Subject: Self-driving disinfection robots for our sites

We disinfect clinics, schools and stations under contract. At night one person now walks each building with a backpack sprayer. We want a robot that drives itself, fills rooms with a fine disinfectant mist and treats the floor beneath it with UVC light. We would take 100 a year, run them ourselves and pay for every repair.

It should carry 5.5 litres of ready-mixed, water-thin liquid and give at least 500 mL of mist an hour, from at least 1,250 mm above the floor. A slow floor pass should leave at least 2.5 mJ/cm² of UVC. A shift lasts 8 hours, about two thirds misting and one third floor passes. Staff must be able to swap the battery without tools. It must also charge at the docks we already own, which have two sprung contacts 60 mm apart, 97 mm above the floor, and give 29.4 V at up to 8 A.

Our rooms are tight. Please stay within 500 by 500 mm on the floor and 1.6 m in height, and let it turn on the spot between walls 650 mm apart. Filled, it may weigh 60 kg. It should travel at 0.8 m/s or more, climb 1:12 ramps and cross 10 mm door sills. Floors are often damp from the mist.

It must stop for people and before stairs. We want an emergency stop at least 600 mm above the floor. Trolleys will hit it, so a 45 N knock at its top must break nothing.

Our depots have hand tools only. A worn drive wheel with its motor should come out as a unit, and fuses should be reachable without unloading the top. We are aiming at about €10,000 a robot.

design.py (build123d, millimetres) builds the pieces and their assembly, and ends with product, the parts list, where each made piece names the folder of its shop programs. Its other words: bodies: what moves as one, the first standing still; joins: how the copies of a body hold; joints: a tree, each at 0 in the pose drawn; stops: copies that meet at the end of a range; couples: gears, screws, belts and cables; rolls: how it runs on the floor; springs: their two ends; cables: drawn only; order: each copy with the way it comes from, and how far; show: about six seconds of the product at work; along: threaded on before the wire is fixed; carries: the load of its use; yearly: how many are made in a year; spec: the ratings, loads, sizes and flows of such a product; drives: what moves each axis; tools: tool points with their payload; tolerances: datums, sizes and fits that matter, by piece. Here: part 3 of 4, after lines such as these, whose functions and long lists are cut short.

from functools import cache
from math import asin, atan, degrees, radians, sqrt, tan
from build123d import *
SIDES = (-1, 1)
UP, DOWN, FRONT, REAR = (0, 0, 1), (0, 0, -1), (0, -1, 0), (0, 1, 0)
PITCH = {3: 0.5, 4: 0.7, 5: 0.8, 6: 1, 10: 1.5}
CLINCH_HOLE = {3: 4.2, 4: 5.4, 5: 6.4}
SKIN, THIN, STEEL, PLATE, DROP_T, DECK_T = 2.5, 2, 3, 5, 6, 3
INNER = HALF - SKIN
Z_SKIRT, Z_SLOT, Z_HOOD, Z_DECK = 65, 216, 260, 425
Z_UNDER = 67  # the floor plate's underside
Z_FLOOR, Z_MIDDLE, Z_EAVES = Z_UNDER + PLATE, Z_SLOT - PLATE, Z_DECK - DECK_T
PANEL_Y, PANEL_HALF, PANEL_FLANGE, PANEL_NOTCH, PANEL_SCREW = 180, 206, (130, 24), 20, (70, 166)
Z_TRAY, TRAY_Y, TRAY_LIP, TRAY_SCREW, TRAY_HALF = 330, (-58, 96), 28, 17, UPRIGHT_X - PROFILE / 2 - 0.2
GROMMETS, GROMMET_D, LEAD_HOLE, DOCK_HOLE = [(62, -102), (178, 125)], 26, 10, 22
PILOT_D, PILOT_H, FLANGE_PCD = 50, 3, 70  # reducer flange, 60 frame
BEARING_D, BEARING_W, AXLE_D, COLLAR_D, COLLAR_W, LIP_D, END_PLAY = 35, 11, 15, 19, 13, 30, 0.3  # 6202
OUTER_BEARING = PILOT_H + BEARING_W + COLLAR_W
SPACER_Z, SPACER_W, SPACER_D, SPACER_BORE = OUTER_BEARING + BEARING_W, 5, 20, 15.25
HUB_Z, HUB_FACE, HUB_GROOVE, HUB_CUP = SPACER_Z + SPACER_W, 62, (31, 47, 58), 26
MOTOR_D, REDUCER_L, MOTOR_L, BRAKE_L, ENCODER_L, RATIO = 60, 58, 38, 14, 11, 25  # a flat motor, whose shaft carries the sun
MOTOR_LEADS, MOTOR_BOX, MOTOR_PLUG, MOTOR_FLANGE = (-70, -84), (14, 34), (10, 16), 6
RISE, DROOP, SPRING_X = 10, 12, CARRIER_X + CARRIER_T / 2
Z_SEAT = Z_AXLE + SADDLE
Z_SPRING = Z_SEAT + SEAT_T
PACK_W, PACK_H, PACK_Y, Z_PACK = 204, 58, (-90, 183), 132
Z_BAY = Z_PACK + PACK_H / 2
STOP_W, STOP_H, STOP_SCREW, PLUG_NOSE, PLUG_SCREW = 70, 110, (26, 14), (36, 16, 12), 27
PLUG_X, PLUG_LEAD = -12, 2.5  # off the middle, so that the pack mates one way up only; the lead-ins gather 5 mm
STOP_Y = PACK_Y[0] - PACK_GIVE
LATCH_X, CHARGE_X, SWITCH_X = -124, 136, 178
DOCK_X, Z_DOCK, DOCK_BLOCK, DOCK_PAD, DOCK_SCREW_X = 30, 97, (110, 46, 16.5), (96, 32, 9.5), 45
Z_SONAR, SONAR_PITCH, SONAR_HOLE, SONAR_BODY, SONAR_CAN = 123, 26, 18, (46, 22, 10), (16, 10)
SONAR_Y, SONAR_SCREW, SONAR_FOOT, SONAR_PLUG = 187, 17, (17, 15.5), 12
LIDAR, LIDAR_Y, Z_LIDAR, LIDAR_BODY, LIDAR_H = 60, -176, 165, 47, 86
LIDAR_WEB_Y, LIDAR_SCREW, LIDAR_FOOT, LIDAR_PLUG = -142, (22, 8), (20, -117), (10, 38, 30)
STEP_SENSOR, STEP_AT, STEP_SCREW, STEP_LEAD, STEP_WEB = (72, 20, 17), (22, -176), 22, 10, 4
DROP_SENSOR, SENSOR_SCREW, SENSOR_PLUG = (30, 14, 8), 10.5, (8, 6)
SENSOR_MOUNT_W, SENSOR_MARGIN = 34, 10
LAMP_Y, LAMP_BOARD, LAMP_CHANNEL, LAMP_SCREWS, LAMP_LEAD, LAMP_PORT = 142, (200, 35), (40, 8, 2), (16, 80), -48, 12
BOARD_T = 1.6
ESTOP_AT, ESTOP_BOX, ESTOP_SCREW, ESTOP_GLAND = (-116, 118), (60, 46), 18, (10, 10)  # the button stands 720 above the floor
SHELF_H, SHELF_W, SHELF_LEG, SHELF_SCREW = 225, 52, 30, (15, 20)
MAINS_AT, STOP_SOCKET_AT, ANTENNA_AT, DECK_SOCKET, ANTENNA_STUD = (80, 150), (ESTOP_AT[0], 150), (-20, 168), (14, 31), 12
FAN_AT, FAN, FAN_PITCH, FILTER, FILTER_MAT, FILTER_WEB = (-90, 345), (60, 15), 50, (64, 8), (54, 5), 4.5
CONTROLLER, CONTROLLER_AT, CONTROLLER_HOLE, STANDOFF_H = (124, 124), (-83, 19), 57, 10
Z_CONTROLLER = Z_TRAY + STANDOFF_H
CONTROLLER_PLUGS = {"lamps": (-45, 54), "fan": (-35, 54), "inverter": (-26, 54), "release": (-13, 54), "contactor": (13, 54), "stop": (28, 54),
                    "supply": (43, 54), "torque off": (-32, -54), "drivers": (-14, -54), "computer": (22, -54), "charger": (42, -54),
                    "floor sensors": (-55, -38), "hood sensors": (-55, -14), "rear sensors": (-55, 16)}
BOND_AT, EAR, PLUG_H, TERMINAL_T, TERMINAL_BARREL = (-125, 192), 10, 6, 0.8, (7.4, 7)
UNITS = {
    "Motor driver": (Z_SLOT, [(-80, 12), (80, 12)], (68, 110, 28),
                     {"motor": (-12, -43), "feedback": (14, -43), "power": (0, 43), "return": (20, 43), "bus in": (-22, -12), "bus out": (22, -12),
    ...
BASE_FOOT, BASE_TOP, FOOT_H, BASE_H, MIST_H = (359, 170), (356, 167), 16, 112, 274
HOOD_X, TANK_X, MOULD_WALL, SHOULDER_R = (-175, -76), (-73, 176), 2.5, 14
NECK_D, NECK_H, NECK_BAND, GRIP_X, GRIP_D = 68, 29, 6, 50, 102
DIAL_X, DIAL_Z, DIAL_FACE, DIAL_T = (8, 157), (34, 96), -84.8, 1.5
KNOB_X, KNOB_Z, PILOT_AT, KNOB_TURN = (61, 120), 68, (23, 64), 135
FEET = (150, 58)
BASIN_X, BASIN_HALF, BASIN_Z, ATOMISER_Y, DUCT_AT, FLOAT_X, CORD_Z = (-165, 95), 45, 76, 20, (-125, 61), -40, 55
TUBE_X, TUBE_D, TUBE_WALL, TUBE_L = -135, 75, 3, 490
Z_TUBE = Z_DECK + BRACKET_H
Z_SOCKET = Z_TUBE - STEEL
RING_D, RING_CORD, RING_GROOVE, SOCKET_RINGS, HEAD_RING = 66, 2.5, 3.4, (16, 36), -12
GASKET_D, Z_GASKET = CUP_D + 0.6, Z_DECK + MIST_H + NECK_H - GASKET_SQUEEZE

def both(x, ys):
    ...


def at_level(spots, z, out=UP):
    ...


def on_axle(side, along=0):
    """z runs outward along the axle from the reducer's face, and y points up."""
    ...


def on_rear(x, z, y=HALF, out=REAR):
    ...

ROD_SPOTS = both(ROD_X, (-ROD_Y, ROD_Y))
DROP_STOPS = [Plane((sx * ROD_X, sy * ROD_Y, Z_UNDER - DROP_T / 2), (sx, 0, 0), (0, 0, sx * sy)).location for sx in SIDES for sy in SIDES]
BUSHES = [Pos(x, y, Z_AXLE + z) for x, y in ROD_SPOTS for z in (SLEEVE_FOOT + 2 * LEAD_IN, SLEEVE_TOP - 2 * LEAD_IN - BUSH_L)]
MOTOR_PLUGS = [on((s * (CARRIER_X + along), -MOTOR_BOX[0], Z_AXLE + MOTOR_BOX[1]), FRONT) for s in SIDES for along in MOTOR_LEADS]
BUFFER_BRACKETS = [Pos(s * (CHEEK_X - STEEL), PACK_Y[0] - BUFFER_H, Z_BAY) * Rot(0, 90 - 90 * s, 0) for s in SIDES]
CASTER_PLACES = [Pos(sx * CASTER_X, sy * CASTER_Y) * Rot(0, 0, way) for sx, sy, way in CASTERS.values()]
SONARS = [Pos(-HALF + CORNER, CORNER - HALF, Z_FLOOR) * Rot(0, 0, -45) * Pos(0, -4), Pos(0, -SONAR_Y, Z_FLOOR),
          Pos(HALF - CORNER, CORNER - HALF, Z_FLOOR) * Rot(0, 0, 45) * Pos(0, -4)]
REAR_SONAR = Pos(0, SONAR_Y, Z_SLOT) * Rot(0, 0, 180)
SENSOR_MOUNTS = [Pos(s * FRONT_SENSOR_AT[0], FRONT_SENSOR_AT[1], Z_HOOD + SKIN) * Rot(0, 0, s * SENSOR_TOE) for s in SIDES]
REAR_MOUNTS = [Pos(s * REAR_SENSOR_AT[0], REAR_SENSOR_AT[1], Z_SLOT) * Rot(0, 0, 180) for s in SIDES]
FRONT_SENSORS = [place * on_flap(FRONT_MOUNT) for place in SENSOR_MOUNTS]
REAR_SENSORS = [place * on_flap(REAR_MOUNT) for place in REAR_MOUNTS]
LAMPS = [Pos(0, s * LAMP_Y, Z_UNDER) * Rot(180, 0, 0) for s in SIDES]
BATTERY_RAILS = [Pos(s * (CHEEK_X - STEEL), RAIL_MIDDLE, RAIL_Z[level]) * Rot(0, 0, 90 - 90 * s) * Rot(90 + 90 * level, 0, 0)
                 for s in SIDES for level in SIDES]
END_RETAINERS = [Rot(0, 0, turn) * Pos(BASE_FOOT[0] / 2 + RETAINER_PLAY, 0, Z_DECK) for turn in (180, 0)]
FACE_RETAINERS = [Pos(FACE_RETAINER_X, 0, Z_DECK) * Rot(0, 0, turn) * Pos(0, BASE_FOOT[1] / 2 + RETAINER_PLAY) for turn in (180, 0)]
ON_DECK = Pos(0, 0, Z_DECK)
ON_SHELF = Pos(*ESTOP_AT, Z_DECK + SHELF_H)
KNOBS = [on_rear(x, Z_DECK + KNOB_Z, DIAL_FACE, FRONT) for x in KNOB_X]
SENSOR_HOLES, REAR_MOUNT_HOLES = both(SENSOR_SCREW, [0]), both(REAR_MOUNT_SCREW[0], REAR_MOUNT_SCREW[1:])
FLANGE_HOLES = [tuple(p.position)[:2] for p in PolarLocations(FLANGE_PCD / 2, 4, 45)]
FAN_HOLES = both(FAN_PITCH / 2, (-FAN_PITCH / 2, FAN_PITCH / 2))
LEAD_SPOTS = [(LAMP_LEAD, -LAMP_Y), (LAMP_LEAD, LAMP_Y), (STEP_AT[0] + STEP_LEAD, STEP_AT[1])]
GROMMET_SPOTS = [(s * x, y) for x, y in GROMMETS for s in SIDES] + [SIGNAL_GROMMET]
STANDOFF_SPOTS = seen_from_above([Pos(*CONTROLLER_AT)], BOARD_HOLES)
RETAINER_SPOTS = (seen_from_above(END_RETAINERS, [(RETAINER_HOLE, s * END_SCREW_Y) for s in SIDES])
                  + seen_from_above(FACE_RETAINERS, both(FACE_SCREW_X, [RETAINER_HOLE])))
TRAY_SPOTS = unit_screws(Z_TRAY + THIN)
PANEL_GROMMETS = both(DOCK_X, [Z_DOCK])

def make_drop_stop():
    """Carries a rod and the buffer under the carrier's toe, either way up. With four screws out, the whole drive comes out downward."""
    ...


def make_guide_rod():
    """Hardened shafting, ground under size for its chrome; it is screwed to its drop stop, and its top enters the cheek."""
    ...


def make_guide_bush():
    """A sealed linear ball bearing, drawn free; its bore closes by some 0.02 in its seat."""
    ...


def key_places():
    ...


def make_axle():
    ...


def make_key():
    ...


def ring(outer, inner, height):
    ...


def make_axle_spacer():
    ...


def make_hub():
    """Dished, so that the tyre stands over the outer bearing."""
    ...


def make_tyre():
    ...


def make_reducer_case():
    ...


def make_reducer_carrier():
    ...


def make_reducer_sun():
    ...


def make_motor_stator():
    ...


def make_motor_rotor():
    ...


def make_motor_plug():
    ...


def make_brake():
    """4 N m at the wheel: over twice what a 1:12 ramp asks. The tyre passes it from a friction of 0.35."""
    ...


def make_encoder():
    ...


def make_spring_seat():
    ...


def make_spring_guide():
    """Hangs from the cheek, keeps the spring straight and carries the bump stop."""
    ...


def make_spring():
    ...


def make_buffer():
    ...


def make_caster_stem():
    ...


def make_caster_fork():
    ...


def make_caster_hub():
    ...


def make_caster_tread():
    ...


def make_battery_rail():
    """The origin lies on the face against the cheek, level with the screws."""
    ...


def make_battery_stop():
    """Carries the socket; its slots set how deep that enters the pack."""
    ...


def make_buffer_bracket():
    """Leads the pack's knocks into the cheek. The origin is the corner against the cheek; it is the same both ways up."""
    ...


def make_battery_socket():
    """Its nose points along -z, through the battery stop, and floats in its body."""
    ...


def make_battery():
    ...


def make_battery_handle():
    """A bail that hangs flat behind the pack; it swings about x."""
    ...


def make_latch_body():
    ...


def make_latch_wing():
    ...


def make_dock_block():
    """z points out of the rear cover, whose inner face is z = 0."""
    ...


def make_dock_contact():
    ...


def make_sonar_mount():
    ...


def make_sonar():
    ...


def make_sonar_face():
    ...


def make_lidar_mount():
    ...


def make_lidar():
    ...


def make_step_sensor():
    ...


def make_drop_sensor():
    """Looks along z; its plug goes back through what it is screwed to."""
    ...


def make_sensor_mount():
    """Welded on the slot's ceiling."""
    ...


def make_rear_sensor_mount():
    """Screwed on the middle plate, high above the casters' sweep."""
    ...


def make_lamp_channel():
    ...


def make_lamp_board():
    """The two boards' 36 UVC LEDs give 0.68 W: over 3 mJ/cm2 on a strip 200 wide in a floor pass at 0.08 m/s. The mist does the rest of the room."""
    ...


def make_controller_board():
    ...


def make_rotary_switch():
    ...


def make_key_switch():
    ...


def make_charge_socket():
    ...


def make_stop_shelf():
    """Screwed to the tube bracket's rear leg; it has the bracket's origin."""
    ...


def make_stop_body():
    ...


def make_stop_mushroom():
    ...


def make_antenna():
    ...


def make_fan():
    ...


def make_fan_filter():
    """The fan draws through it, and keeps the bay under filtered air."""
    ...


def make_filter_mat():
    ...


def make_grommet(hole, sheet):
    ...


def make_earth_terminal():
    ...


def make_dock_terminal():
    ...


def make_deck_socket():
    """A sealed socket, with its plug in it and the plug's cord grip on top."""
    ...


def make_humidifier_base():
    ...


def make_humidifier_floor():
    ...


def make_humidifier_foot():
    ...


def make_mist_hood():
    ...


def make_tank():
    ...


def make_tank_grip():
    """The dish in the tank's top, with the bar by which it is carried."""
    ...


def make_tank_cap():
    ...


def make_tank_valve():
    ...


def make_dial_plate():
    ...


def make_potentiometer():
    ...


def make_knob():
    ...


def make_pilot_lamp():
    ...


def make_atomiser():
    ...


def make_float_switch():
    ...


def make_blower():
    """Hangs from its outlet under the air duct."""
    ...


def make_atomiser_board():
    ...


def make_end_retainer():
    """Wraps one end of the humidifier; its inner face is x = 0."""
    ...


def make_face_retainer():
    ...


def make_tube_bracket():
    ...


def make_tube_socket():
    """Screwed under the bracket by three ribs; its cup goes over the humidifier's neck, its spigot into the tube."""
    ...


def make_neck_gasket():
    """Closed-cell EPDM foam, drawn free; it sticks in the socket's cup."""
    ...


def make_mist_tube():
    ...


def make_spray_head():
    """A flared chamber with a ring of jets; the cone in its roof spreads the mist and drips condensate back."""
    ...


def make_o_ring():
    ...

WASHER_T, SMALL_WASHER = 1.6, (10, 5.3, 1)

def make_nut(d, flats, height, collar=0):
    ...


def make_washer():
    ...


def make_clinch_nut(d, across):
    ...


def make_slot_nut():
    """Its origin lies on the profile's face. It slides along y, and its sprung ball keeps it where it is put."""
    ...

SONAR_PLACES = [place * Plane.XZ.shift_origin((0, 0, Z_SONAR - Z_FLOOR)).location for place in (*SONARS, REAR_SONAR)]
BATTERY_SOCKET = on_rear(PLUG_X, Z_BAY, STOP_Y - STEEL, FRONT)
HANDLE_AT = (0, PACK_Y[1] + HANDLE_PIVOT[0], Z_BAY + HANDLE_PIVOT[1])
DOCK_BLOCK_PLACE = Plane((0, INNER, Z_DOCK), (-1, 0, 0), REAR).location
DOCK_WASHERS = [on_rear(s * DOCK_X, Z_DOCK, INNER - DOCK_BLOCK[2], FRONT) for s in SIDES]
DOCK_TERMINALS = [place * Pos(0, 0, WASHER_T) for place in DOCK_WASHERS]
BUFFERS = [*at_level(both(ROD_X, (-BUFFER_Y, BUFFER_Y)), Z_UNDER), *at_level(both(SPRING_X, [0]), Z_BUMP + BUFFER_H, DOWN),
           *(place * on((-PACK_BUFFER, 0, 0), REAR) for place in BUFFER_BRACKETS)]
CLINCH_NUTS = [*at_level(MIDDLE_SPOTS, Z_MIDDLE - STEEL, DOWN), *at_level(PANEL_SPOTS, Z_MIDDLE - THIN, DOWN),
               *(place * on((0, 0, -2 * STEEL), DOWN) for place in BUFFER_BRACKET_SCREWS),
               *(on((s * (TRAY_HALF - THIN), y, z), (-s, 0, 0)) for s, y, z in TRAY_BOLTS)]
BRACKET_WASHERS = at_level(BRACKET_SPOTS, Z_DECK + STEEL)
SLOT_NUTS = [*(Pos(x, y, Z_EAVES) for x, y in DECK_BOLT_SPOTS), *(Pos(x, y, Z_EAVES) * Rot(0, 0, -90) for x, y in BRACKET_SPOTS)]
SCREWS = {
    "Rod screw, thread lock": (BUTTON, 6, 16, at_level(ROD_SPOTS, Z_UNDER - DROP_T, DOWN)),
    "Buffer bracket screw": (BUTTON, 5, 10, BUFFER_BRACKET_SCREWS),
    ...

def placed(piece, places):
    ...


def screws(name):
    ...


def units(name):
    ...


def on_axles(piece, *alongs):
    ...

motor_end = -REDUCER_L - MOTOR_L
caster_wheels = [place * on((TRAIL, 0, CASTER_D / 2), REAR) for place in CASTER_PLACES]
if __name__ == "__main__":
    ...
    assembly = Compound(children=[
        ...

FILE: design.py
        *placed(make_guide_bush(), BUSHES),  # Guide bush
        *placed(make_guide_rod(), at_level(ROD_SPOTS, Z_UNDER)),  # Guide rod
        *placed(make_drop_stop(), DROP_STOPS),  # Drop stop
        *on_axles(make_axle()),  # Axle
        *placed(make_key(), [on_axle(s) * plane.location for s in SIDES for plane in key_places()]),  # Key
        *on_axles(ring(21.4, AXLE_D, BEARING_W), PILOT_H, OUTER_BEARING),  # Bearing inner ring
        *on_axles(ring(BEARING_D, 22, BEARING_W), PILOT_H, OUTER_BEARING),  # Bearing outer ring
        *on_axles(make_axle_spacer(), SPACER_Z),  # Axle spacer
        *on_axles(make_hub()),  # Wheel hub
        *on_axles(make_tyre()),  # Tyre
        *on_axles(make_washer(), HUB_FACE),  # Washer
        *on_axles(make_reducer_case()),  # Reducer case
        *on_axles(make_reducer_carrier()),  # Reducer carrier
        *on_axles(make_reducer_sun()),  # Reducer sun
        *on_axles(make_motor_stator()),  # Motor stator
        *on_axles(make_motor_rotor()),  # Motor rotor
        *placed(make_motor_plug(), MOTOR_PLUGS),  # Motor plug
        *on_axles(make_brake(), motor_end),  # Brake
        *on_axles(ring(30, 8, 4), motor_end - 4.2),  # Brake disc
        *on_axles(make_encoder(), motor_end - BRAKE_L),  # Encoder
        *on_axles(ring(8, 2, 2.5), motor_end - BRAKE_L - 3.5),  # Encoder magnet
        *placed(make_spring_seat(), at_level(both(SPRING_X, [0]), Z_SEAT)),  # Spring seat
        *placed(make_spring(), at_level(both(SPRING_X, [0]), Z_SPRING)),  # Spring
        *placed(make_spring_guide(), at_level(both(SPRING_X, [0]), Z_MIDDLE - STEEL)),  # Spring guide
        *placed(make_buffer(), BUFFERS),  # Buffer
        *placed(make_caster_stem(), CASTER_PLACES),  # Caster stem
        *placed(make_caster_fork(), CASTER_PLACES),  # Caster fork
        *placed(make_caster_hub(), caster_wheels),  # Caster hub
        *placed(make_caster_tread(), caster_wheels),  # Caster tread
        *placed(make_nut(10, 16, 8.4, 3), [Pos(0, 0, Z_FLOOR) * place for place in CASTER_PLACES]),  # Caster nut
        *placed(make_battery_rail(), BATTERY_RAILS),  # Battery rail
        *placed(make_buffer_bracket(), BUFFER_BRACKETS),  # Buffer bracket
        Pos(PLUG_X, STOP_Y, Z_FLOOR) * make_battery_stop(),  # Battery stop-1
        BATTERY_SOCKET * make_battery_socket(),  # Battery socket-1
        Pos(0, PACK_Y[0], Z_BAY) * make_battery(),  # Battery-1
        Pos(HANDLE_AT) * make_battery_handle(),  # Battery handle-1
        on_rear(LATCH_X, Z_BAY, PANEL_Y) * make_latch_body(),  # Latch body-1
        on_rear(LATCH_X, Z_BAY, PANEL_Y) * make_latch_wing(),  # Latch wing-1
        DOCK_BLOCK_PLACE * make_dock_block(),  # Dock block-1
        *placed(make_dock_contact(), [on_rear(s * DOCK_X, Z_DOCK, INNER + DOCK_PAD[2]) for s in SIDES]),  # Dock contact
        *placed(make_washer(), DOCK_WASHERS),  # Washer
        *placed(make_dock_terminal(), DOCK_TERMINALS),  # Dock terminal
        *placed(make_sonar_mount(), [*SONARS, REAR_SONAR]),  # Sonar mount
        *placed(make_sonar(), SONAR_PLACES),  # Sonar
        *placed(make_sonar_face(), [place * Pos(s * SONAR_PITCH / 2, 0, SONAR_BODY[2] + SONAR_CAN[1]) for place in SONAR_PLACES for s in SIDES]),  # Sonar membrane
        Pos(0, 0, Z_FLOOR) * make_lidar_mount(),  # Lidar mount-1
        Pos(0, LIDAR_Y, Z_LIDAR) * make_lidar(),  # Lidar-1
        Pos(*STEP_AT, Z_UNDER) * make_step_sensor(),  # Step sensor-1
        *placed(make_sensor_mount(), SENSOR_MOUNTS),  # Sensor mount
        *placed(make_rear_sensor_mount(), REAR_MOUNTS),  # Rear sensor mount
        *placed(make_drop_sensor(), FRONT_SENSORS + REAR_SENSORS),  # Drop sensor
        *placed(make_lamp_channel(), LAMPS),  # Lamp channel
        *placed(make_lamp_board(), [place * Pos(0, 0, LAMP_CHANNEL[2]) for place in LAMPS]),  # Lamp board

        Pos(*CONTROLLER_AT, Z_CONTROLLER) * make_controller_board(),  # Controller board-1
        *placed(ring(CLINCH_HOLE[3], 3, STANDOFF_H), at_level(STANDOFF_SPOTS, Z_TRAY)),  # Standoff
        *units("Motor driver"),  # Motor driver
        *units("Main fuse"),  # Main fuse
        *units("Contactor"),  # Contactor
        *units("Fuse block"),  # Fuse block
        *units("Inverter"),  # Inverter
        *units("Charge diode"),  # Charge diode
        *units("Computer"),  # Computer
        *units("Computer converter"),  # Computer converter
        *units("Lidar converter"),  # Lidar converter
        on_rear(SWITCH_X, Z_BAY, PANEL_Y) * make_rotary_switch(),  # Main switch-1
        on_rear(-SWITCH_X, Z_BAY, PANEL_Y) * make_key_switch(),  # Brake release switch-1
        on_rear(CHARGE_X, Z_BAY, PANEL_Y) * make_charge_socket(),  # Charge socket-1
        Pos(TUBE_X, 0, Z_DECK) * make_stop_shelf(),  # Stop shelf-1
        ON_SHELF * make_stop_body(),  # Emergency stop body-1
        ON_SHELF * Pos(0, 0, ESTOP_BOX[1]) * make_stop_mushroom(),  # Emergency stop button-1
        Pos(*ANTENNA_AT, Z_DECK) * make_antenna(),  # Antenna-1
        on_rear(*FAN_AT, INNER, FRONT) * make_fan(),  # Fan-1
        on_rear(*FAN_AT) * make_fan_filter(),  # Fan filter-1
        on_rear(*FAN_AT) * make_filter_mat(),  # Filter mat-1
        *placed(make_grommet(GROMMET_D, PLATE), at_level(GROMMET_SPOTS, Z_SLOT)),  # Grommet
        *placed(make_grommet(LEAD_HOLE, PLATE), at_level(LEAD_SPOTS, Z_FLOOR)),  # Floor grommet
        *placed(make_grommet(DOCK_HOLE, THIN), [on_rear(x, z, PANEL_Y) for x, z in PANEL_GROMMETS]),  # Dock grommet
        Pos(*MAINS_AT, Z_DECK) * make_deck_socket(),  # Humidifier socket-1
        Pos(*STOP_SOCKET_AT, Z_DECK) * make_deck_socket(),  # Stop socket-1
        Pos(*BOND_AT, Z_SLOT) * make_earth_terminal(),  # Earth terminal-1
        *placed(make_nut(16, 20, 5), [*(on_rear(x, Z_BAY, PANEL_Y - THIN, FRONT) for x in (LATCH_X, CHARGE_X)),
                                      *at_level((ANTENNA_AT, MAINS_AT, STOP_SOCKET_AT), Z_EAVES, DOWN)]),  # Panel nut M16
        *placed(make_nut(22, 27, 5), [on_rear(s * SWITCH_X, Z_BAY, PANEL_Y - THIN, FRONT) for s in SIDES]),  # Panel nut M22
        ON_DECK * make_humidifier_base(),  # Humidifier base-1
        ON_DECK * make_humidifier_floor(),  # Humidifier floor-1
        *placed(make_humidifier_foot(), at_level(both(FEET[0], (-FEET[1], FEET[1])), Z_DECK)),  # Humidifier foot
        ON_DECK * make_mist_hood(),  # Mist hood-1
        Pos(TUBE_X, 0, Z_DECK + MIST_H) * ring(NECK_D, NECK_D - 6, NECK_BAND),  # Neck collar-1
        on_rear(0, Z_DECK, DIAL_FACE, FRONT) * make_dial_plate(),  # Dial plate-1
        *placed(make_potentiometer(), KNOBS),  # Potentiometer
        *placed(make_knob(), KNOBS),  # Knob
        on_rear(PILOT_AT[0], Z_DECK + PILOT_AT[1], DIAL_FACE, FRONT) * make_pilot_lamp(),  # Pilot lamp-1
        *placed(make_atomiser(), [Pos(TUBE_X, s * ATOMISER_Y, Z_DECK + BASIN_Z - MOULD_WALL) for s in SIDES]),  # Atomiser
        Pos(FLOAT_X, 0, Z_DECK + BASIN_Z) * make_float_switch(),  # Float switch-1
        Pos(*DUCT_AT, Z_DECK + BASE_H - 3) * make_blower(),  # Blower-1
        Pos(GRIP_X, 0, Z_DECK + FOOT_H + 3) * make_atomiser_board(),  # Atomiser driver-1
        ON_DECK * make_tank(),  # Tank-1
        Pos(GRIP_X, 0, Z_DECK + MIST_H) * make_tank_grip(),  # Tank grip-1
        Pos(GRIP_X, 0, Z_DECK + BASE_H) * make_tank_cap(),  # Tank cap-1
        Pos(GRIP_X, 0, Z_DECK + BASIN_Z + 6) * make_tank_valve(),  # Tank valve-1
        Pos(GRIP_X, 0, Z_DECK + BASIN_Z + 8) * ring(9, 7.8, 8),  # Valve spring-1
        *placed(make_end_retainer(), END_RETAINERS),  # End retainer
        *placed(make_face_retainer(), FACE_RETAINERS),  # Face retainer
        Pos(TUBE_X, 0, Z_DECK) * make_tube_bracket(),  # Tube bracket-1
        Pos(TUBE_X, 0, Z_SOCKET) * make_tube_socket(),  # Tube socket-1
        Pos(TUBE_X, 0, Z_GASKET) * make_neck_gasket(),  # Neck gasket-1
        Pos(TUBE_X, 0, Z_TUBE) * make_mist_tube(),  # Mist tube-1
        Pos(TUBE_X, 0, Z_TUBE + TUBE_L) * make_spray_head(),  # Spray head-1
        *placed(make_o_ring(), [Pos(TUBE_X, 0, z) for z in (*(Z_SOCKET + z for z in SOCKET_RINGS), Z_TUBE + TUBE_L + HEAD_RING)]),  # O-ring
        *placed(ring(*SMALL_WASHER), BRACKET_WASHERS),  # Washer M5
        *placed(make_slot_nut(), SLOT_NUTS),  # Slot nut
        *placed(make_clinch_nut(5, 8.7), CLINCH_NUTS),  # Clinch nut M5
        *placed(make_clinch_nut(4, 7.9), at_level(RETAINER_SPOTS, Z_EAVES, DOWN) + at_level(TRAY_SPOTS, Z_TRAY, DOWN)),  # Clinch nut M4
        *screws("Rod screw, thread lock"),  # Rod screw, thread lock
        *screws("Buffer bracket screw"),  # Buffer bracket screw
        *screws("Drop stop screw, thread lock"),  # Drop stop screw, thread lock
        *screws("Cheek screw, thread lock"),  # Cheek screw, thread lock
        *screws("Bracket screw"),  # Bracket screw
        *screws("Mount screw"),  # Mount screw
        *screws("Middle plate screw"),  # Middle plate screw
        *screws("Guide screw, thread lock"),  # Guide screw, thread lock
        *screws("Tray screw"),  # Tray screw
        *screws("Deck bolt"),  # Deck bolt
        *screws("Seat screw, thread lock"),  # Seat screw, thread lock
        *screws("Upright screw"),  # Upright screw
        *screws("Dock screw"),  # Dock screw
        *screws("Reducer screw, thread lock"),  # Reducer screw, thread lock
        *screws("Rail screw"),  # Rail screw
        *screws("Wheel screw, thread lock"),  # Wheel screw, thread lock
        *screws("Contact screw"),  # Contact screw
        *screws("Motor screw, thread lock"),  # Motor screw, thread lock
        *screws("Battery rail screw"),  # Battery rail screw
        *screws("Post screw"),  # Post screw
        *screws("Socket screw"),  # Socket screw
        *screws("Plug screw"),  # Plug screw
        *screws("Sonar screw"),  # Sonar screw
        *screws("Sonar mount screw"),  # Sonar mount screw
        *screws("Front sensor screw"),  # Front sensor screw
        *screws("Rear sensor screw"),  # Rear sensor screw
        *screws("Rear mount screw"),  # Rear mount screw
        *screws("Shelf screw, thread lock"),  # Shelf screw, thread lock
        *screws("Stop box screw"),  # Stop box screw
        *screws("Step sensor screw"),  # Step sensor screw
        *screws("Wall screw"),  # Wall screw
        *screws("Power unit screw, thread lock"),  # Power unit screw, thread lock
        *screws("Tray unit screw, thread lock"),  # Tray unit screw, thread lock
        *screws("Earth screw"),  # Earth screw
        *screws("Fan screw"),  # Fan screw
        *screws("Retainer screw"),  # Retainer screw
        *screws("Lidar screw"),  # Lidar screw
        *screws("Lamp screw"),  # Lamp screw
        *screws("Board screw"),  # Board screw
        *screws("Cover screw"),  # Cover screw
        *screws("Deck screw"),  # Deck screw
    ])


# ---------------------------------------------------------------- wiring

# Supply rails. Red and black 5 mm leads are single cores of 4 mm2; the dock's are 2.5 mm2; all others carry their own return
#   25.2 V, 34.8 Ah pack: battery socket > main fuse 30 A > main switch > fuse block; its management limits charge and load
#   Return: drivers, inverter and charge diode > the fuse block's negative bus > battery socket
#   Charging, 29.4 V 8 A: dock contacts and charge socket > a fuse and a diode each > main fuse, so neither is live from the pack or from the other
#   25.2 V switched, 25 A: fuse block > contactor > both motor drivers (5 A rated, 10 A peak each) and the inverter (3 A)
#   Precharge: controller board (22 ohms, 1.3 A at most) > a lead with a 2 A fuse > the contactor's load stud; the contactor closes within 3 V of the pack
#   25.2 V standing: fuse block > computer converter (19 V, 3 A), lidar converter (12 V, 2 A) and controller board (1.7 A; 5 V made on it)
#   230 V, 0.25 A, floating: inverter > sealed deck socket > double-insulated humidifier; the inverter's case is bonded to the middle plate
# Loads and inputs
#   Motors: their drivers, by the phase cables. Halls, encoders and brakes (24 V, 0.2 A): the same drivers, by the feedback cables
#   Drivers: RS-485 from the controller. Computer: RS-232 to the controller. Lidar: Ethernet to the computer
#   Each drop sensor, the step sensor, the rear sonar and the front sonars: a screened lead, an I2C channel and a switched, fused 5 V of their own.
#     The three front sonars keep their addresses; a sensor that is silent, or sees no floor, stops the robot
#   Lamps, contactor coil, fan and the inverter's enable: transistor outputs of the controller
#   Stop button: its first contact feeds the key switch and the drivers' first torque-off input, its second their second; either input drops torque and brakes.
#     The controller reads both, the contactor's mirror contact and the switched rail, and doesn't start again while they disagree
#   Key switch, key out: stop button > its break contact > contactor's coil, precharge, lamps and the inverter's enable
#   Key switch, key turned: stop button > its make contact > fourth core of the drivers' bus > both brakes; the coil is dead, and the stop button still brakes
#   No two plugs of the controller are alike
#   Charge diode: tells the controller which inlet is live; with the cord in, the contactor stays open
# The cables' ties and their plugs' free halves are left out

def cable(d, colour, corners, body="frame"):
    """Laid along its corners with bends of 3.6 diameters; as far as its first bend it moves with the body named."""
    points = [Vector(c) for c in corners]
    ways = [(b - a).normalized() for a, b in zip(points, points[1:])]
    run = [(points[0], ways[0])]
    for corner, before, after in zip(points[1:], ways, ways[1:]):
        lead = 3.6 * d * tan(radians(before.get_angle(after)) / 2)
        run += [(corner - before * lead, before), (corner + after * lead, after)]
    run.append((points[-1], ways[-1]))
    return {"d": d, "finish": f"{colour} rubber",
            "through": [["frame" if k > 2 else body, [round(v, 2) for v in at], [round(v, 4) for v in way]] for k, (at, way) in enumerate(run)]}


def port(name, dx=0, dy=0):
    """Where a lead leaves one of the controller's plugs, so far from its middle."""
    return (*map(sum, zip(CONTROLLER_AT, CONTROLLER_PLUGS[name], (dx, dy))), Z_CONTROLLER + BOARD_T)


def plug(unit, name, copy=0):
    level, middles, size, plugs = UNITS[unit]
    return (*(a + b for a, b in zip(middles[copy], plugs[name])), level + size[2] + PLUG_H)


def sonar_plug(k, side):
    return tuple((SONAR_PLACES[k] * Pos(side * SONAR_PLUG, SONAR_BODY[1] / 2 + 4, SONAR_BODY[2] / 2)).position)


def into_sensor(start, place, z, *via):
    """From start across at height z, then down and straight into a drop sensor's plug."""
    behind, end = (tuple((place * Pos(0, 0, -SENSOR_PLUG[1] - back)).position) for back in (18, 0))
    return [*over(start, behind, z, *via), end]


def over(start, end, z, *via):
    """Up from start, across at height z, and down (or on up) to end."""
    return [start, *((x, y, z) for x, y in (start[:2], *via, end[:2])), end]


def off_tray(start, high, past, end, low, *via):
    """Over the tray at one height, down at a spot past its edge, and on at another."""
    return over(start, (*past, low), high)[:-1] + over((*past, high), end, low, *via)[1:]


def harness():
    switch_y, charge_y, lidar_y = PANEL_Y - 26, PANEL_Y - 18, LIDAR_Y + LIDAR_PLUG[1]
    lidar_z, lamp_z, mist_z = Z_LIDAR + LIDAR_PLUG[2], Z_UNDER - LAMP_CHANNEL[2], Z_DECK + FOOT_H + 3 + BOARD_T
    dock_y, dock_z = INNER - DOCK_BLOCK[2] - WASHER_T - TERMINAL_BARREL[1], Z_DOCK + TERMINAL_BARREL[0]
    socket_x, (diode_x, diode_y, diode_z) = PLUG_X + PLUG_NOSE[0] / 2, plug("Charge diode", "dock")
    under_deck, over_deck = Z_DECK - DECK_SOCKET[0], Z_DECK + DECK_SOCKET[1]
    power = [
        cable(5, "red", [(socket_x, -113.3, Z_BAY), *over((57, -108, Z_BAY), plug("Main fuse", "battery"), 280)]),
        cable(5, "red", [*over(plug("Main fuse", "switch"), (SWITCH_X + 5, 128, Z_BAY), 312, (140, 104)), (SWITCH_X + 5, switch_y, Z_BAY)]),
        cable(5, "red", [*over(plug("Fuse block", "in"), (SWITCH_X - 5, 128, Z_BAY), 285), (SWITCH_X - 5, switch_y, Z_BAY)]),
        cable(5, "red", over(plug("Fuse block", "drives"), plug("Contactor", "in"), 290)),
        cable(5, "red", over(plug("Contactor", "right"), plug("Motor driver", "power", 0), 278)),
        cable(5, "red", over(plug("Contactor", "left"), plug("Motor driver", "power", 1), 278)),
        cable(5, "red", over(plug("Contactor", "inverter"), plug("Inverter", "in"), 292)),
        cable(5, "red", over(plug("Charge diode", "out"), plug("Main fuse", "charge"), 299)),
        cable(5, "black", [(socket_x, -107.5, Z_BAY), *over((55, -101.5, Z_BAY), plug("Fuse block", "negative"), 321)]),
        cable(5, "black", over(plug("Motor driver", "return", 0), plug("Fuse block", "right return"), 305)),
        cable(5, "black", over(plug("Motor driver", "return", 1), plug("Fuse block", "left return"), 275)),
        cable(5, "black", over(plug("Inverter", "return"), plug("Fuse block", "inverter return"), 283)),
        cable(5, "black", over(plug("Charge diode", "return"), plug("Fuse block", "charge return"), 274)),
        cable(4, "grey", over(plug("Fuse block", "computer"), plug("Computer converter", "in"), 385)),
        cable(4, "grey", over(plug("Fuse block", "lidar"), plug("Lidar converter", "in"), 385)),
        cable(4, "grey", over(plug("Fuse block", "controller"), port("supply"), 368)),
        cable(4, "grey", over(plug("Computer converter", "out"), plug("Computer", "power"), 395)),
        cable(4, "grey", over((-LIDAR_PLUG[0], lidar_y, lidar_z), (-LIDAR_PLUG[0], -92, 236), 236)[:-2]
              + over((-LIDAR_PLUG[0], -92, 236), plug("Lidar converter", "out"), 398)),
        cable(6, "orange", [*over(plug("Charge diode", "cord"), (SWITCH_X + 2, 119, 200), 270), (CHARGE_X, 119, Z_BAY + 3), (CHARGE_X, charge_y, Z_BAY + 3)]),
        cable(3.5, "black", [(-DOCK_X, dock_y, dock_z), (-DOCK_X, 157, dock_z), (130, 157, dock_z),
                             *over((SWITCH_X, 133.5, dock_z), (diode_x - 2, diode_y, diode_z), 262, (146, 133.5), (146, 52))]),
        cable(3.5, "red", [(DOCK_X, dock_y, dock_z), (DOCK_X, 163, dock_z), (165, 163, dock_z), (192, 145, dock_z),
                           *over((SWITCH_X + 8, 121, dock_z), (diode_x + 2, diode_y, diode_z), 290, (SWITCH_X + 8, 58))]),
        cable(6, "black", over(plug("Inverter", "out"), (*MAINS_AT, under_deck), 310)),
        cable(6, "black", over((*MAINS_AT, over_deck), (MAINS_AT[0], 30, mist_z), Z_DECK + CORD_Z)),
        cable(2.5, "green", [*over(plug("Inverter", "earth"), (-85, BOND_AT[1], Z_SLOT + 2), 282), (BOND_AT[0] + 16, BOND_AT[1], Z_SLOT + 2)]),
    ]
    drives = []
    for k, (s, side) in enumerate(zip(SIDES, ("right", "left"))):
        for place, d, (x, y), name, z in zip(MOTOR_PLUGS[2 * k:], (6, 5), ((67, -105), (63, -95)), ("motor", "feedback"), (276, 288)):
            start = tuple((place * Pos(0, 0, MOTOR_PLUG[1])).position)
            corners = [start, (start[0], -36, start[2]), *over((s * x, y, start[2]), plug("Motor driver", name, k), z)]
            drives.append(cable(d, "black", corners, f"{side} carrier"))
    signals = [
        cable(5, "blue", [(LIDAR_PLUG[0], lidar_y, lidar_z), (LIDAR_PLUG[0], lidar_y, 236), *over((LIDAR_PLUG[0], -98, 236), plug("Computer", "lidar"), 396)]),
        cable(3.5, "grey", over(plug("Computer", "serial"), port("computer"), 390)),
        cable(2.5, "black", over(plug("Computer", "antenna"), (*ANTENNA_AT, Z_DECK - ANTENNA_STUD), 392)),
        cable(3.5, "grey", off_tray(port("drivers"), 362, (-97, -72), plug("Motor driver", "bus in", 0), 300)),
        cable(3.5, "grey", over(plug("Motor driver", "bus out", 0), plug("Motor driver", "bus in", 1), 306)),
        cable(3.5, "yellow", off_tray(port("torque off"), 362, (-115, -72), plug("Motor driver", "torque off in", 0), 282)),
        cable(3.5, "yellow", over(plug("Motor driver", "torque off out", 0), plug("Motor driver", "torque off in", 1), 272)),
        cable(3, "grey", off_tray(port("floor sensors", dy=2), 384, (-3, -109), sonar_plug(0, -1), 195, (-75, -166))),
        cable(3, "grey", over(sonar_plug(0, 1), sonar_plug(1, -1), 152)),
        cable(3, "grey", over(sonar_plug(1, 1), sonar_plug(2, -1), 152)),
        cable(3, "grey", [*off_tray(port("floor sensors", dy=-2), 378, (3, -109), (46, -140, 130), 195), (*LEAD_SPOTS[2], 105), (*LEAD_SPOTS[2], Z_UNDER - 1.5)]),
        cable(3, "grey", into_sensor(port("hood sensors", dy=-4), FRONT_SENSORS[0], 366, (-147, -12))),
        cable(3, "grey", into_sensor(port("hood sensors", dy=4), FRONT_SENSORS[1], 390, (-115, -135), (100, -135))),
        cable(3, "grey", into_sensor(port("rear sensors", dy=4), REAR_SENSORS[0], 380, (-146, 60), (-146, 150))),
        cable(3, "grey", over(port("rear sensors"), sonar_plug(3, -1), 386)),
        cable(3, "grey", into_sensor(port("rear sensors", dy=-4), REAR_SENSORS[1], 399, (-20, 140), (130, 176))),
        cable(3.5, "grey", [*over(port("release"), (6 - SWITCH_X, 119, Z_BAY), 366, (-112, 103), (-140, 103)), (6 - SWITCH_X, switch_y, Z_BAY)]),
        cable(3, "grey", over(plug("Charge diode", "sense"), (-41, -84, 268), 268, (184, -18), (140, -18), (135, -84))[:-2]
              + over((-41, -84, 268), port("charger"), 360)),
        cable(3, "violet", [(LAMP_LEAD, -LAMP_Y, lamp_z), (LAMP_LEAD, -LAMP_Y, 150), *over((-55, -101, 150), port("lamps", dy=-2), 372)]),
        cable(3, "violet", over((LAMP_LEAD, LAMP_Y, lamp_z), (-178, 125, 110), 110, (-85, 163), (-150, 163))[:-2]
              + over((-178, 125, 110), port("lamps", dy=2), 372, (-135, 112))),
        cable(4, "yellow", over(port("stop"), (*STOP_SOCKET_AT, under_deck), 390)),
        cable(4, "black", [(*STOP_SOCKET_AT, over_deck), (*STOP_SOCKET_AT, 490), (*ESTOP_AT, 560), (*ESTOP_AT, Z_DECK + SHELF_H - ESTOP_GLAND[1])]),
        cable(4, "yellow", off_tray(port("contactor", dx=2), 364, (-68, 112), plug("Contactor", "coil"), 316)),
        cable(2.5, "red", off_tray(port("contactor", dx=-3), 364, (-76, 108), plug("Contactor", "precharge"), 322)),
        cable(3, "grey", over(port("inverter"), plug("Inverter", "remote"), 360)),
        # With a loop, so that the rear cover comes off far enough to be unplugged
        cable(2.5, "grey", [*over(port("fan"), (-118, 112, 290), 356), (-72, 160, 290), (FAN_AT[0], 160, FAN_AT[1]), (FAN_AT[0], INNER - FAN[1], FAN_AT[1])]),
    ]
    basin = Z_DECK + BASIN_Z
    humidifier = [
        *(cable(2, "yellow", over((-5, 30 * s, mist_z), (TUBE_X, s * ATOMISER_Y, basin - MOULD_WALL - 12), mist_z + 24)) for s in SIDES),
        cable(2, "black", over((10, 36, mist_z), (FLOAT_X, 0, basin - 10), mist_z + 32)),
        cable(2, "red", [*over((-28, 40, mist_z), (-50, DUCT_AT[1], basin - 10), basin - 10)[:-1], (DUCT_AT[0] + 51, DUCT_AT[1], basin - 10)]),
        *(cable(2, "grey", [(x, -40, mist_z), (x, -40, Z_DECK + z), (x, DIAL_FACE + depth, Z_DECK + z)])
          for x, z, depth in ((KNOB_X[0], KNOB_Z, 16), (KNOB_X[1], KNOB_Z, 16), (*PILOT_AT, 14))),
    ]
    return power + drives + signals + humidifier


# ---------------------------------------------------------------- product

WHITE, GREY, FRAME_PAINT = "#efedea paint", "#7c8b94 paint", "dark grey paint"
SHEET_AL, SHEET_STEEL, BAR_AL = "aluminium 5052-H32", "mild steel S235", "aluminium 6061-T6"
MOTOR = "flat brushless motor 24 V 100 W 3000 rpm 0.32 N m, with brake 0.16 N m, Hall sensors, encoder and plugs"
REDUCER = "planetary reducer 25:1, 60 frame, keyed hollow output, 20 N m"
HUMIDIFIER = "ultrasonic humidifier 230 V 45 W 600 mL/h, double insulated, with fuse and dry-run cut-out"
TANK = "humidifier tank 5.5 L with valve cap"
CASTER = "swivel caster 54 x 25, M10 stem, ball race, 40 kg"
SONAR = "ultrasonic range sensor 5 V 0.1 W, I2C"
LATCH = "quarter-turn wing latch M16 with detent"
STOP_BUTTON = "emergency stop button in an IP65 box, latching, 2 NC, 24 V 3 A"
BATTERY = "lithium-ion battery pack 25.2 V 34.8 Ah with management board, protection, thermistor and folding handle"
FAN_FILTER = "fan filter 60 with mist-separating mat"


def thread(d, start, end, male=False, pitch=None):
    return {"male": male, "d": d, "pitch": pitch or PITCH.get(d, 1.5), "from": list(start), "to": list(end)}


def tapped(d, spots, z0, z1):
    return [thread(d, (x, y, z0), (x, y, z1)) for x, y in spots]


def stud(d, length):
    return [thread(d, (0, 0, 0), (0, 0, -length), True)]


def made(name, material, finish, **more):
    return {name: {"folder": name.lower().replace(" ", "_"), "material": material, "finish": finish, **more}}


def bought(name, sold_as, finish, material, grams, **more):
    return {name: {"bought": sold_as, "finish": finish, "material": material, "grams": grams, **more}}


def copies(name, *numbers):
    return [f"{name}-{n}" for n in numbers]


def every(name, count):
    return copies(name, *range(1, count + 1))


def put(names, way=UP, travel=60, **more):
    return {"put": [names] if isinstance(names, str) else names, "from": [round(v, 4) + 0.0 for v in way], "travel": travel, **more}


def group(name, first, *steps):
    return {"group": name, "steps": [{"put": [first]}, *steps]}


def drive_in(name, *numbers):
    """Steps for these screws, or all of the kind: one step for each direction."""
    _, _, length, places = SCREWS[name]
    ways = {}
    for n in numbers or range(1, len(places) + 1):
        ways.setdefault(tuple(round(v, 4) + 0.0 for v in Plane(places[n - 1]).z_dir), []).append(f"{name}-{n}")
    return [put(names, way, length + 2) for way, names in ways.items()]


def pair(k):
    """The two copies that belong to the k-th of a kind."""
    return 2 * k - 1, 2 * k


def four(k):
    return range(4 * k - 3, 4 * k + 1)


def cheek_steps(k, side, s):
    inward = (-s, 0, 0)
    return [
        group(f"{side} cheek", f"Cheek-{k}", put(copies("Clinch nut M5", *pair(k)), DOWN, 5), put(copies("Clinch nut M5", *pair(k + 3)), (s, 0, 0), 5),
              put(copies("Battery rail", *pair(k)), inward, 10), *drive_in("Battery rail screw", *four(k)),
              put(f"Buffer bracket-{k}", inward, 10), *drive_in("Buffer bracket screw", *pair(k)), put(f"Buffer-{k + 6}", REAR, 10),
              put(f"Spring guide-{k}", DOWN, 10), *drive_in("Guide screw, thread lock", k), put(f"Buffer-{k + 4}", DOWN, 10)),
        put(f"@{side} cheek", UP, 20),
    ]


def drive_steps(k, side, s):
    out, inward, first, second = (s, 0, 0), (-s, 0, 0), *pair(k)
    bearing = lambda n: [f"Bearing inner ring-{n}", f"Bearing outer ring-{n}"]
    return [
        group(f"{side} axle", f"Axle-{k}", put(bearing(first), inward, 35), put(bearing(second), out, 38), put(f"Axle spacer-{k}", out, 28),
              put(copies("Key", first, second), UP, 8)),
        group(f"{side} wheel", f"Wheel hub-{k}", put(f"Tyre-{k}", out, 50)),
        *(group(f"rod {n}", f"Drop stop-{n}", put(f"Buffer-{n}", UP, 10), put(f"Guide rod-{n}", UP, 10), *drive_in("Rod screw, thread lock", n)) for n in pair(k)),
        group(f"{side} drive", f"Wheel carrier-{k}", put(copies("Guide bush", *four(k)[::2]), DOWN, 32), put(copies("Guide bush", *four(k)[1::2]), UP, 32),
              put(f"Spring seat-{k}", UP, 10), *drive_in("Seat screw, thread lock", k), put(f"@{side} axle", inward, 70),
              put([f"{name}-{k}" for name in REDUCER_PARTS], inward, 30), *drive_in("Reducer screw, thread lock", *four(k)),
              put([f"{name}-{k}" for name in MOTOR_PARTS] + copies("Motor plug", first, second), inward, 20), *drive_in("Motor screw, thread lock", *four(k)),
              put(f"@{side} wheel", out, 45), put(f"Washer-{k}", out, 10), *drive_in("Wheel screw, thread lock", k),
              put(f"@rod {first}", DOWN, 135), put(f"@rod {second}", DOWN, 135), put(f"Spring-{k}", UP, 15)),
        put(f"@{side} drive", DOWN, 215),
        *drive_in("Drop stop screw, thread lock", *four(k)),
    ]


def under_flap(k, s):
    """A front drop sensor comes in sideways, and is lifted with its plug through the flap."""
    face = Plane(FRONT_SENSORS[k - 1])
    moves = face.z_dir * (SENSOR_PLUG[1] + 1), face.x_dir * -s * (SENSOR_MOUNT_W + 2)
    return {"put": [f"Drop sensor-{k}"], "path": [[round(v, 4) for v in move] for move in moves]}


def assembly_order():
    steps = [
        {"put": ["Floor plate-1"]}, put(every("Floor grommet", 3), UP, 10),
        put(every("Lamp channel", 2), DOWN, 10), put(every("Lamp board", 2), DOWN, 12), *drive_in("Lamp screw"),
        put("Step sensor-1", DOWN, 10), *drive_in("Step sensor screw"),
        *(put([f"{name}-{k}" for name in CASTER_PARTS], DOWN, 25) for k in range(1, 5)), put(every("Caster nut", 4), UP, 18),
        *cheek_steps(1, "right", -1), *cheek_steps(2, "left", 1), *drive_in("Cheek screw, thread lock"),
        *drive_steps(1, "right", -1), *drive_steps(2, "left", 1),
    ]
    for k, place in enumerate(SONAR_PLACES, 1):
        steps += [group(f"sonar {k}", f"Sonar mount-{k}", put([f"Sonar-{k}", *copies("Sonar membrane", *pair(k))], Plane(place).z_dir, 10),
                        *drive_in("Sonar screw", *pair(k)))]
    for k, place in enumerate(REAR_SENSORS, 1):
        steps += [group(f"rear sensor {k}", f"Rear sensor mount-{k}", put(f"Drop sensor-{k + 2}", Plane(place).z_dir, 10),
                        *drive_in("Rear sensor screw", *pair(k)))]
    return steps + [
        *(put(f"@sonar {k}", UP, 20) for k in (1, 2, 3)), *drive_in("Sonar mount screw", *range(1, 7)),
        group("lidar", "Lidar mount-1", put("Lidar-1", UP, 10), *drive_in("Lidar screw")),
        put("@lidar", UP, 150), *drive_in("Mount screw", 3, 4),
        group("battery stop", "Battery stop-1", put("Battery socket-1", FRONT, 20), *drive_in("Plug screw")),
        put("@battery stop", UP, 150), *drive_in("Mount screw", 1, 2),
        group("rear panel", "Rear panel-1", put(copies("Clinch nut M5", 5, 6), DOWN, 5), put(every("Dock grommet", 2), REAR, 6),
              put(["Charge socket-1", "Main switch-1", "Brake release switch-1"], REAR, 30), put(["Panel nut M16-2", *every("Panel nut M22", 2)], FRONT, 28)),
        put("@rear panel", REAR, 60), *drive_in("Mount screw", 9, 10),
        put(every("Cover angle", 4), UP, 20), *drive_in("Mount screw", 5, 6, 7, 8),
        group("dock", "Dock block-1", put(every("Dock contact", 2), REAR, 32), put(copies("Washer", 3, 4), FRONT, 10),
              put(every("Dock terminal", 2), FRONT, 10), *drive_in("Contact screw")),
        put("@dock", REAR, 30), *drive_in("Dock screw"),
        put(every("Cover post", 2), UP, 20), *drive_in("Post screw", 1, 2),
        group("middle plate", "Middle plate-1", put(every("Upright", 4), UP, 10), *drive_in("Upright screw"), put(every("Grommet", 5), UP, 10)),
        put("@middle plate", UP, 60), *drive_in("Middle plate screw"), *drive_in("Post screw", 3, 4),
        put(every("Slot wall", 2), UP, 10), *drive_in("Wall screw"), put("@sonar 4", UP, 20), *drive_in("Sonar mount screw", 7, 8),
        put("@rear sensor 1", UP, 20), put("@rear sensor 2", UP, 20), *drive_in("Rear mount screw"),
        put([n for name, unit in UNITS.items() if unit[0] == Z_SLOT for n in every(name, len(unit[1]))], UP, 50), *drive_in("Power unit screw, thread lock"),
        put("Earth terminal-1", UP, 10), *drive_in("Earth screw"),
        group("tray", "Electronics tray-1", put(every("Standoff", 6), DOWN, 12), put(TRAY_NUTS, DOWN, 5),
              put(copies("Clinch nut M5", 11, 12), (1, 0, 0), 5), put(copies("Clinch nut M5", 13, 14), (-1, 0, 0), 5)),
        put("@tray", UP, 80), *drive_in("Tray screw"),
        put([f"{name}-1" for name, unit in UNITS.items() if unit[0] > Z_SLOT], UP, 50), *drive_in("Tray unit screw, thread lock"),
        put("Controller board-1", UP, 20), *drive_in("Board screw"),
        put(every("Side rail", 2), UP, 10), put(copies("Slot nut", 1, 3), FRONT, 100), put(copies("Slot nut", 2, 4), REAR, 65),
        *drive_in("Rail screw", 1, 2, 3, 4),
        put(every("Cross rail", 2), UP, 25), *drive_in("Rail screw", 5, 6, 7, 8),
        put(copies("Slot nut", 7, 8), (-1, 0, 0), 80), put(copies("Slot nut", 5, 6), (-1, 0, 0), 30),
        put(["Battery-1", "Battery handle-1"], REAR, 305), put(["Latch body-1", "Latch wing-1"], REAR, 20),
        {"put": ["Panel nut M16-1"], "path": [[0, -16, 0], [0, 0, -32], [-100, 0, 0]]},
        put("Lower front cover-1", FRONT, 150), put("Lower rear cover-1", REAR, 285), *drive_in("Cover screw", *range(1, 13)),
        # Hood and rear wrap are TIG welded from inside, then tapped and coated
        group("hood", "Upper front cover-1", put("Slot ceiling-1", DOWN, 10), put(copies("Lug", 1, 2), UP, 10), put(every("Seam strap", 2), REAR, 30),
              put(every("Sensor mount", 2), UP, 10), *map(under_flap, (1, 2), SIDES), *drive_in("Front sensor screw")),
        put("@hood", FRONT, 170),
        group("deck", "Deck-1", put(every("Clinch nut M4", 8), DOWN, 5), put(["Antenna-1", "Humidifier socket-1", "Stop socket-1"], UP, 16),
              put(copies("Panel nut M16", 3, 4, 5), DOWN, 14)),
        put("@deck", UP, 20), *drive_in("Deck bolt"),
        put(HUMIDIFIER_COPIES, UP, 30),
        put("End retainer-1", (-1, 0, 0), 30), put("End retainer-2", (1, 0, 0), 30), put("Face retainer-1", FRONT, 15), put("Face retainer-2", REAR, 15),
        *drive_in("Retainer screw"),
        # The rear wrap goes on, and comes off for the fuses, with the deck and all on it in place
        group("rear wrap", "Upper rear cover-1", put(copies("Lug", 3, 4, 5, 6), UP, 10), put("Fan-1", FRONT, 10), put(["Fan filter-1", "Filter mat-1"], REAR, 10),
              *drive_in("Fan screw")),
        put("@rear wrap", REAR, 285), *drive_in("Cover screw", *range(13, 17)), *drive_in("Deck screw"),
        group("bracket", "Tube bracket-1", put("Tube socket-1", DOWN, 50), *drive_in("Socket screw"),
              put("Neck gasket-1", DOWN, 12), put("O-ring-1", UP, 35), put("O-ring-2", UP, 15)),
        put("@bracket", UP, 310), put(every("Washer M5", 4), UP, 5), *drive_in("Bracket screw"),
        group("stop", "Stop shelf-1", put(["Emergency stop body-1", "Emergency stop button-1"], UP, 12), *drive_in("Stop box screw")),
        put("@stop", REAR, 20), *drive_in("Shelf screw, thread lock"),
        put("Mist tube-1", UP, 50), group("head", "Spray head-1", put("O-ring-3", DOWN, 10)), put("@head", UP, 22),
        put(TANK_COPIES, UP, 40),
    ]


REDUCER_PARTS = {"Reducer case": ("dark grey paint", "steel", 560), "Reducer carrier": ("steel", "steel", 330), "Reducer sun": ("steel", "steel", 15)}
MOTOR_PARTS = {"Motor stator": ("black paint", "aluminium", 380), "Motor rotor": ("steel", "steel", 190), "Brake": ("zinc steel", "steel", 110),
               "Brake disc": ("steel", "steel", 20), "Encoder": ("black plastic", "PC", 30), "Encoder magnet": ("nickel", "steel", 1)}
CASTER_PARTS = {"Caster stem": ("zinc steel", "steel", 65), "Caster fork": ("zinc steel", "steel", 110),
                "Caster hub": ("#55585c plastic", "PP", 30), "Caster tread": ("#46484c rubber", "TPU", 35)}
# Finish, material, grams and count
HUMIDIFIER_PARTS = {
    "Humidifier base": ("#ece8e4 plastic", "ABS V0", 720, 1), "Humidifier floor": ("#ece8e4 plastic", "ABS V0", 170, 1),
    "Humidifier foot": ("black rubber", "rubber", 8, 4), "Mist hood": ("#eadfcf plastic", "ABS", 230, 1), "Neck collar": ("black rubber", "silicone", 4, 1),
    "Dial plate": ("#2b1c1e plastic", "PC", 15, 1), "Potentiometer": ("zinc steel", "steel", 15, 2), "Knob": ("black plastic", "ABS", 8, 2),
    "Pilot lamp": ("#ff6a2a plastic", "PC", 3, 1), "Atomiser": ("stainless steel", "stainless steel", 60, 2), "Float switch": ("white plastic", "PP", 10, 1),
    "Blower": ("black plastic", "PBT", 90, 1), "Atomiser driver": ("green plastic", "FR4", 650, 1)}
TANK_PARTS = {"Tank": ("#3f455c translucent plastic", "SAN", 520), "Tank grip": ("#20242e plastic", "ABS", 50), "Tank cap": ("black plastic", "PP", 20),
              "Tank valve": ("white plastic", "PP", 3), "Valve spring": ("stainless steel", "stainless steel", 1)}
UNIT_RATINGS = {"Motor driver": ("brushless servo driver 24 V 8 A, 16 A peak, RS-485, with two-channel safe torque off, safe brake output, "
                                 "brake release input and regeneration clamp", "black paint", 260),
                "Main fuse": ("covered MIDI fuse holder with fuse 32 V 30 A", "black plastic", 60),
                "Contactor": ("sealed DC contactor 24 V 50 A with mirror contact, coil 24 V 2 W", "black plastic", 150),
                "Fuse block": ("covered blade fuse block 32 V 60 A with negative bus; fuses 25, 5, 5 and 3 A", "black plastic", 140),
                "Inverter": ("sealed sine inverter 24 V to 230 V 100 W, IP65, fused, with remote enable", "blue paint", 520),
                "Charge diode": ("ideal diode module 36 V with two inputs, each with a 10 A fuse and a sense output", "aluminium", 50),
                "Computer": ("fanless computer 19 V 15 W with radio, inertial sensor and RS-232 port", "dark grey paint", 650),
                "Computer converter": ("DC converter 24 V to 19 V 3 A", "aluminium", 90), "Lidar converter": ("DC converter 24 V to 12 V 2 A", "aluminium", 80)}
UNIT_THREADS = {"Reducer case": {"threads": tapped(5, FLANGE_HOLES, 0, -9) + tapped(4, FLANGE_HOLES, -REDUCER_L, 7 - REDUCER_L)},
                "Caster stem": {"threads": [thread(10, (0, 0, Z_UNDER), (0, 0, Z_UNDER + 20), True)]}}
HUMIDIFIER_COPIES = [n for name, part in HUMIDIFIER_PARTS.items() for n in every(name, part[3])]
TRAY_NUTS = copies("Clinch nut M4", *range(9, 15))
TANK_COPIES = [f"{name}-1" for name in TANK_PARTS]

PIECES = [
    made("Floor plate", SHEET_STEEL, FRAME_PAINT), made("Cheek", SHEET_STEEL, FRAME_PAINT), made("Middle plate", SHEET_AL, WHITE),
    made("Rear panel", SHEET_STEEL, FRAME_PAINT), made("Cover post", BAR_AL, "aluminium"), made("Cover angle", SHEET_STEEL, "zinc steel"),
    *(made(name, "aluminium 6063-T6", "black anodised aluminium") for name in ("Upright", "Side rail", "Cross rail")),
    made("Electronics tray", SHEET_STEEL, "zinc steel"),

    *(made(name, SHEET_AL, WHITE) for name in ("Deck", "Lower front cover", "Lower rear cover", "Upper front cover", "Upper rear cover",
                                               "Slot ceiling", "Slot wall", "Lug", "Seam strap", "Sensor mount")),
    made("Wheel carrier", BAR_AL, "anodised aluminium"), made("Drop stop", SHEET_STEEL, "zinc steel"),
    made("Guide rod", "hardened shaft steel", "chrome"), made("Axle", "steel C45", "blackened steel"),
    made("Axle spacer", "stainless steel 303", "stainless steel"), made("Wheel hub", BAR_AL, "black anodised aluminium"),
    made("Spring seat", BAR_AL, "aluminium"), made("Spring guide", BAR_AL, "aluminium"), made("Spring", "spring steel", "blackened steel"),
    made("Battery rail", "acetal (POM)", "white plastic"), made("Battery stop", SHEET_STEEL, "zinc steel"), made("Buffer bracket", SHEET_STEEL, "zinc steel"),
    made("Dock block", "acetal (POM)", "black plastic"), made("Dock contact", "brass C360", "nickel"),
    made("Sonar mount", SHEET_STEEL, "zinc steel"), made("Lidar mount", SHEET_STEEL, "black paint"), made("Lamp channel", "aluminium 6063-T6", "aluminium"),
    made("Rear sensor mount", SHEET_AL, "aluminium"), made("Lamp board", "FR4", "white plastic"), made("Controller board", "FR4", "green plastic"),
    made("End retainer", SHEET_STEEL, WHITE), made("Face retainer", SHEET_STEEL, WHITE),
    made("Tube bracket", "structural steel S355", GREY), made("Stop shelf", SHEET_STEEL, GREY),
    made("Tube socket", "PVC", "#8a8a92 plastic"), made("Neck gasket", "foam", "black foam"), made("Mist tube", "acrylic", "#e4e6ec translucent plastic"),
    made("Spray head", "PA12", "#3c4444 plastic"),
    *(bought(name, unit, *part, **UNIT_THREADS.get(name, {}))
      for unit, parts in ((MOTOR, MOTOR_PARTS), (REDUCER, REDUCER_PARTS), (CASTER, CASTER_PARTS), (TANK, TANK_PARTS)) for name, part in parts.items()),
    *(bought(name, HUMIDIFIER, *part[:3]) for name, part in HUMIDIFIER_PARTS.items()),
    *(bought(name, rating, finish, "plastic" if "plastic" in finish else "aluminium", grams) for name, (rating, finish, grams) in UNIT_RATINGS.items()),
    bought("Tyre", "solid rubber tyre 150 x 44, bore 106", "#26282b rubber", "rubber NR", 440),
    bought("Motor plug", MOTOR, "black plastic", "PA6", 8),
    bought("Guide bush", "sealed stainless linear ball bearing 12 x 19 x 28, ISO 10285 series 1", "stainless steel", "stainless steel", 13),
    bought("Key", "parallel key DIN 6885 A 5 x 5 x 14", "steel", "steel C45", 2.5),
    bought("Washer", "washer ISO 7093 M6", "zinc steel", "steel", 2.8),
    bought("Buffer", "rubber buffer 15 x 8 with M4 stud", "black rubber", "rubber NR", 4, threads=stud(4, 6)),
    bought("Battery", BATTERY, "#2a2f3a paint", "aluminium", 6500), bought("Battery handle", BATTERY, "stainless steel", "stainless steel", 85),
    bought("Battery socket", "keyed blind-mate battery connector 50 V 40 A, floating 1.5 mm each way", "black plastic", "PA6", 35),
    bought("Latch body", LATCH, "chrome", "zinc", 25, threads=stud(16, 16)), bought("Latch wing", LATCH, "black paint", "zinc", 15),
    bought("Sonar", SONAR, "aluminium", "aluminium", 18, threads=tapped(4, both(SONAR_SCREW, [0]), 0, 7)),
    bought("Sonar membrane", SONAR, "black plastic", "PET", 0.1),
    bought("Lidar", "2D lidar scanner 270 degrees 10 m, 12 V 4 W, Ethernet", "black plastic", "PC", 250,
           threads=tapped(3, both(LIDAR_SCREW[0], (-LIDAR_SCREW[1], LIDAR_SCREW[1])), 0, 7)),
    bought("Step sensor", "infrared step sensor 5 V 0.2 W, I2C", "light grey plastic", "ABS", 25),
    bought("Drop sensor", "sealed narrow-beam time-of-flight range sensor 4 m, 5 V 0.1 W, I2C", "black plastic", "PC", 6, threads=tapped(3, SENSOR_HOLES, 0, 6.5)),
    bought("Main switch", "rotary main switch 22 mm, 32 V 30 A", "black plastic", "PA6", 45, threads=stud(22, 26)),
    bought("Brake release switch", "key switch 22 mm, 1 NO + 1 NC, 24 V 3 A, key trapped when turned", "nickel", "zinc", 60, threads=stud(22, 26)),
    bought("Humidifier socket", "sealed two-pole socket M16 with plug and cord grip, IP67, 250 V 5 A", "black plastic", "PA6", 25, threads=stud(16, DECK_SOCKET[0])),
    bought("Stop socket", "sealed four-pole socket M16 with plug and cord grip, IP67, 30 V 3 A", "black plastic", "PA6", 25, threads=stud(16, DECK_SOCKET[0])),
    bought("Charge socket", "charge socket M16, 36 V 10 A", "nickel", "brass", 20, threads=stud(16, 18)),
    bought("Emergency stop body", STOP_BUTTON, "yellow plastic", "PC", 110, threads=tapped(4, both(ESTOP_SCREW, [0]), 0, 8)),
    bought("Emergency stop button", STOP_BUTTON, "red plastic", "PA6", 15),
    bought("Antenna", "puck antenna for Wi-Fi and mobile network, M16 stud", "black plastic", "ASA", 45, threads=stud(16, ANTENNA_STUD)),
    bought("Fan", "fan 60 x 15, 24 V 1.5 W, with finger guard and M4 inserts", "black plastic", "PBT", 40, threads=tapped(4, FAN_HOLES, 0, FAN[1])),
    bought("Fan filter", FAN_FILTER, "black plastic", "ABS", 15), bought("Filter mat", FAN_FILTER, "grey felt", "felt", 1),
    *(bought(name, f"rubber grommet for a {d} mm hole", "black rubber", "rubber EPDM", 1.5)
      for name, d in (("Grommet", GROMMET_D), ("Floor grommet", LEAD_HOLE), ("Dock grommet", DOCK_HOLE))),
    bought("Earth terminal", "ring terminal M4 with toothed eye", "tin", "copper", 1),
    bought("Dock terminal", "right-angle ring terminal M6 for 2.5 mm2", "tin", "copper", 1.5),
    bought("Panel nut M16", "panel nut M16 x 1.5", "nickel", "brass", 6, threads=tapped(16, [(0, 0)], 0, 5)),
    bought("Panel nut M22", "panel nut M22 x 1.5", "nickel", "brass", 10, threads=tapped(22, [(0, 0)], 0, 5)),
    bought("Slot nut", "slot nut M5 with sprung ball, for 6 mm slots", "zinc steel", "steel", 4, threads=tapped(5, [(0, 0)], -0.4, -5.2)),
    {name: {"bought": size} for name, size in {
        "Bearing inner ring": "BEARING 6202", "Bearing outer ring": "BEARING 6202", "Caster nut": "ISO7040 M10",
        "Washer M5": "ISO7089 M5", "Clinch nut M5": "CLINCH M5", "Clinch nut M4": "CLINCH M4",
        "Standoff": f"STANDOFF M3x{STANDOFF_H}"}.items()},
    {"O-ring": {"bought": f"ORING {RING_D}x{RING_CORD}", "material": "silicone"}},
    {name: {"bought": f"{standard} M{d}x{length}", "finish": "stainless steel"} for name, (standard, d, length, _) in SCREWS.items()},
]

BODIES, JOINS, JOINTS, COUPLES, STOPS, SPRINGS, DRIVES = {"frame": []}, [], [], [], [], [], []
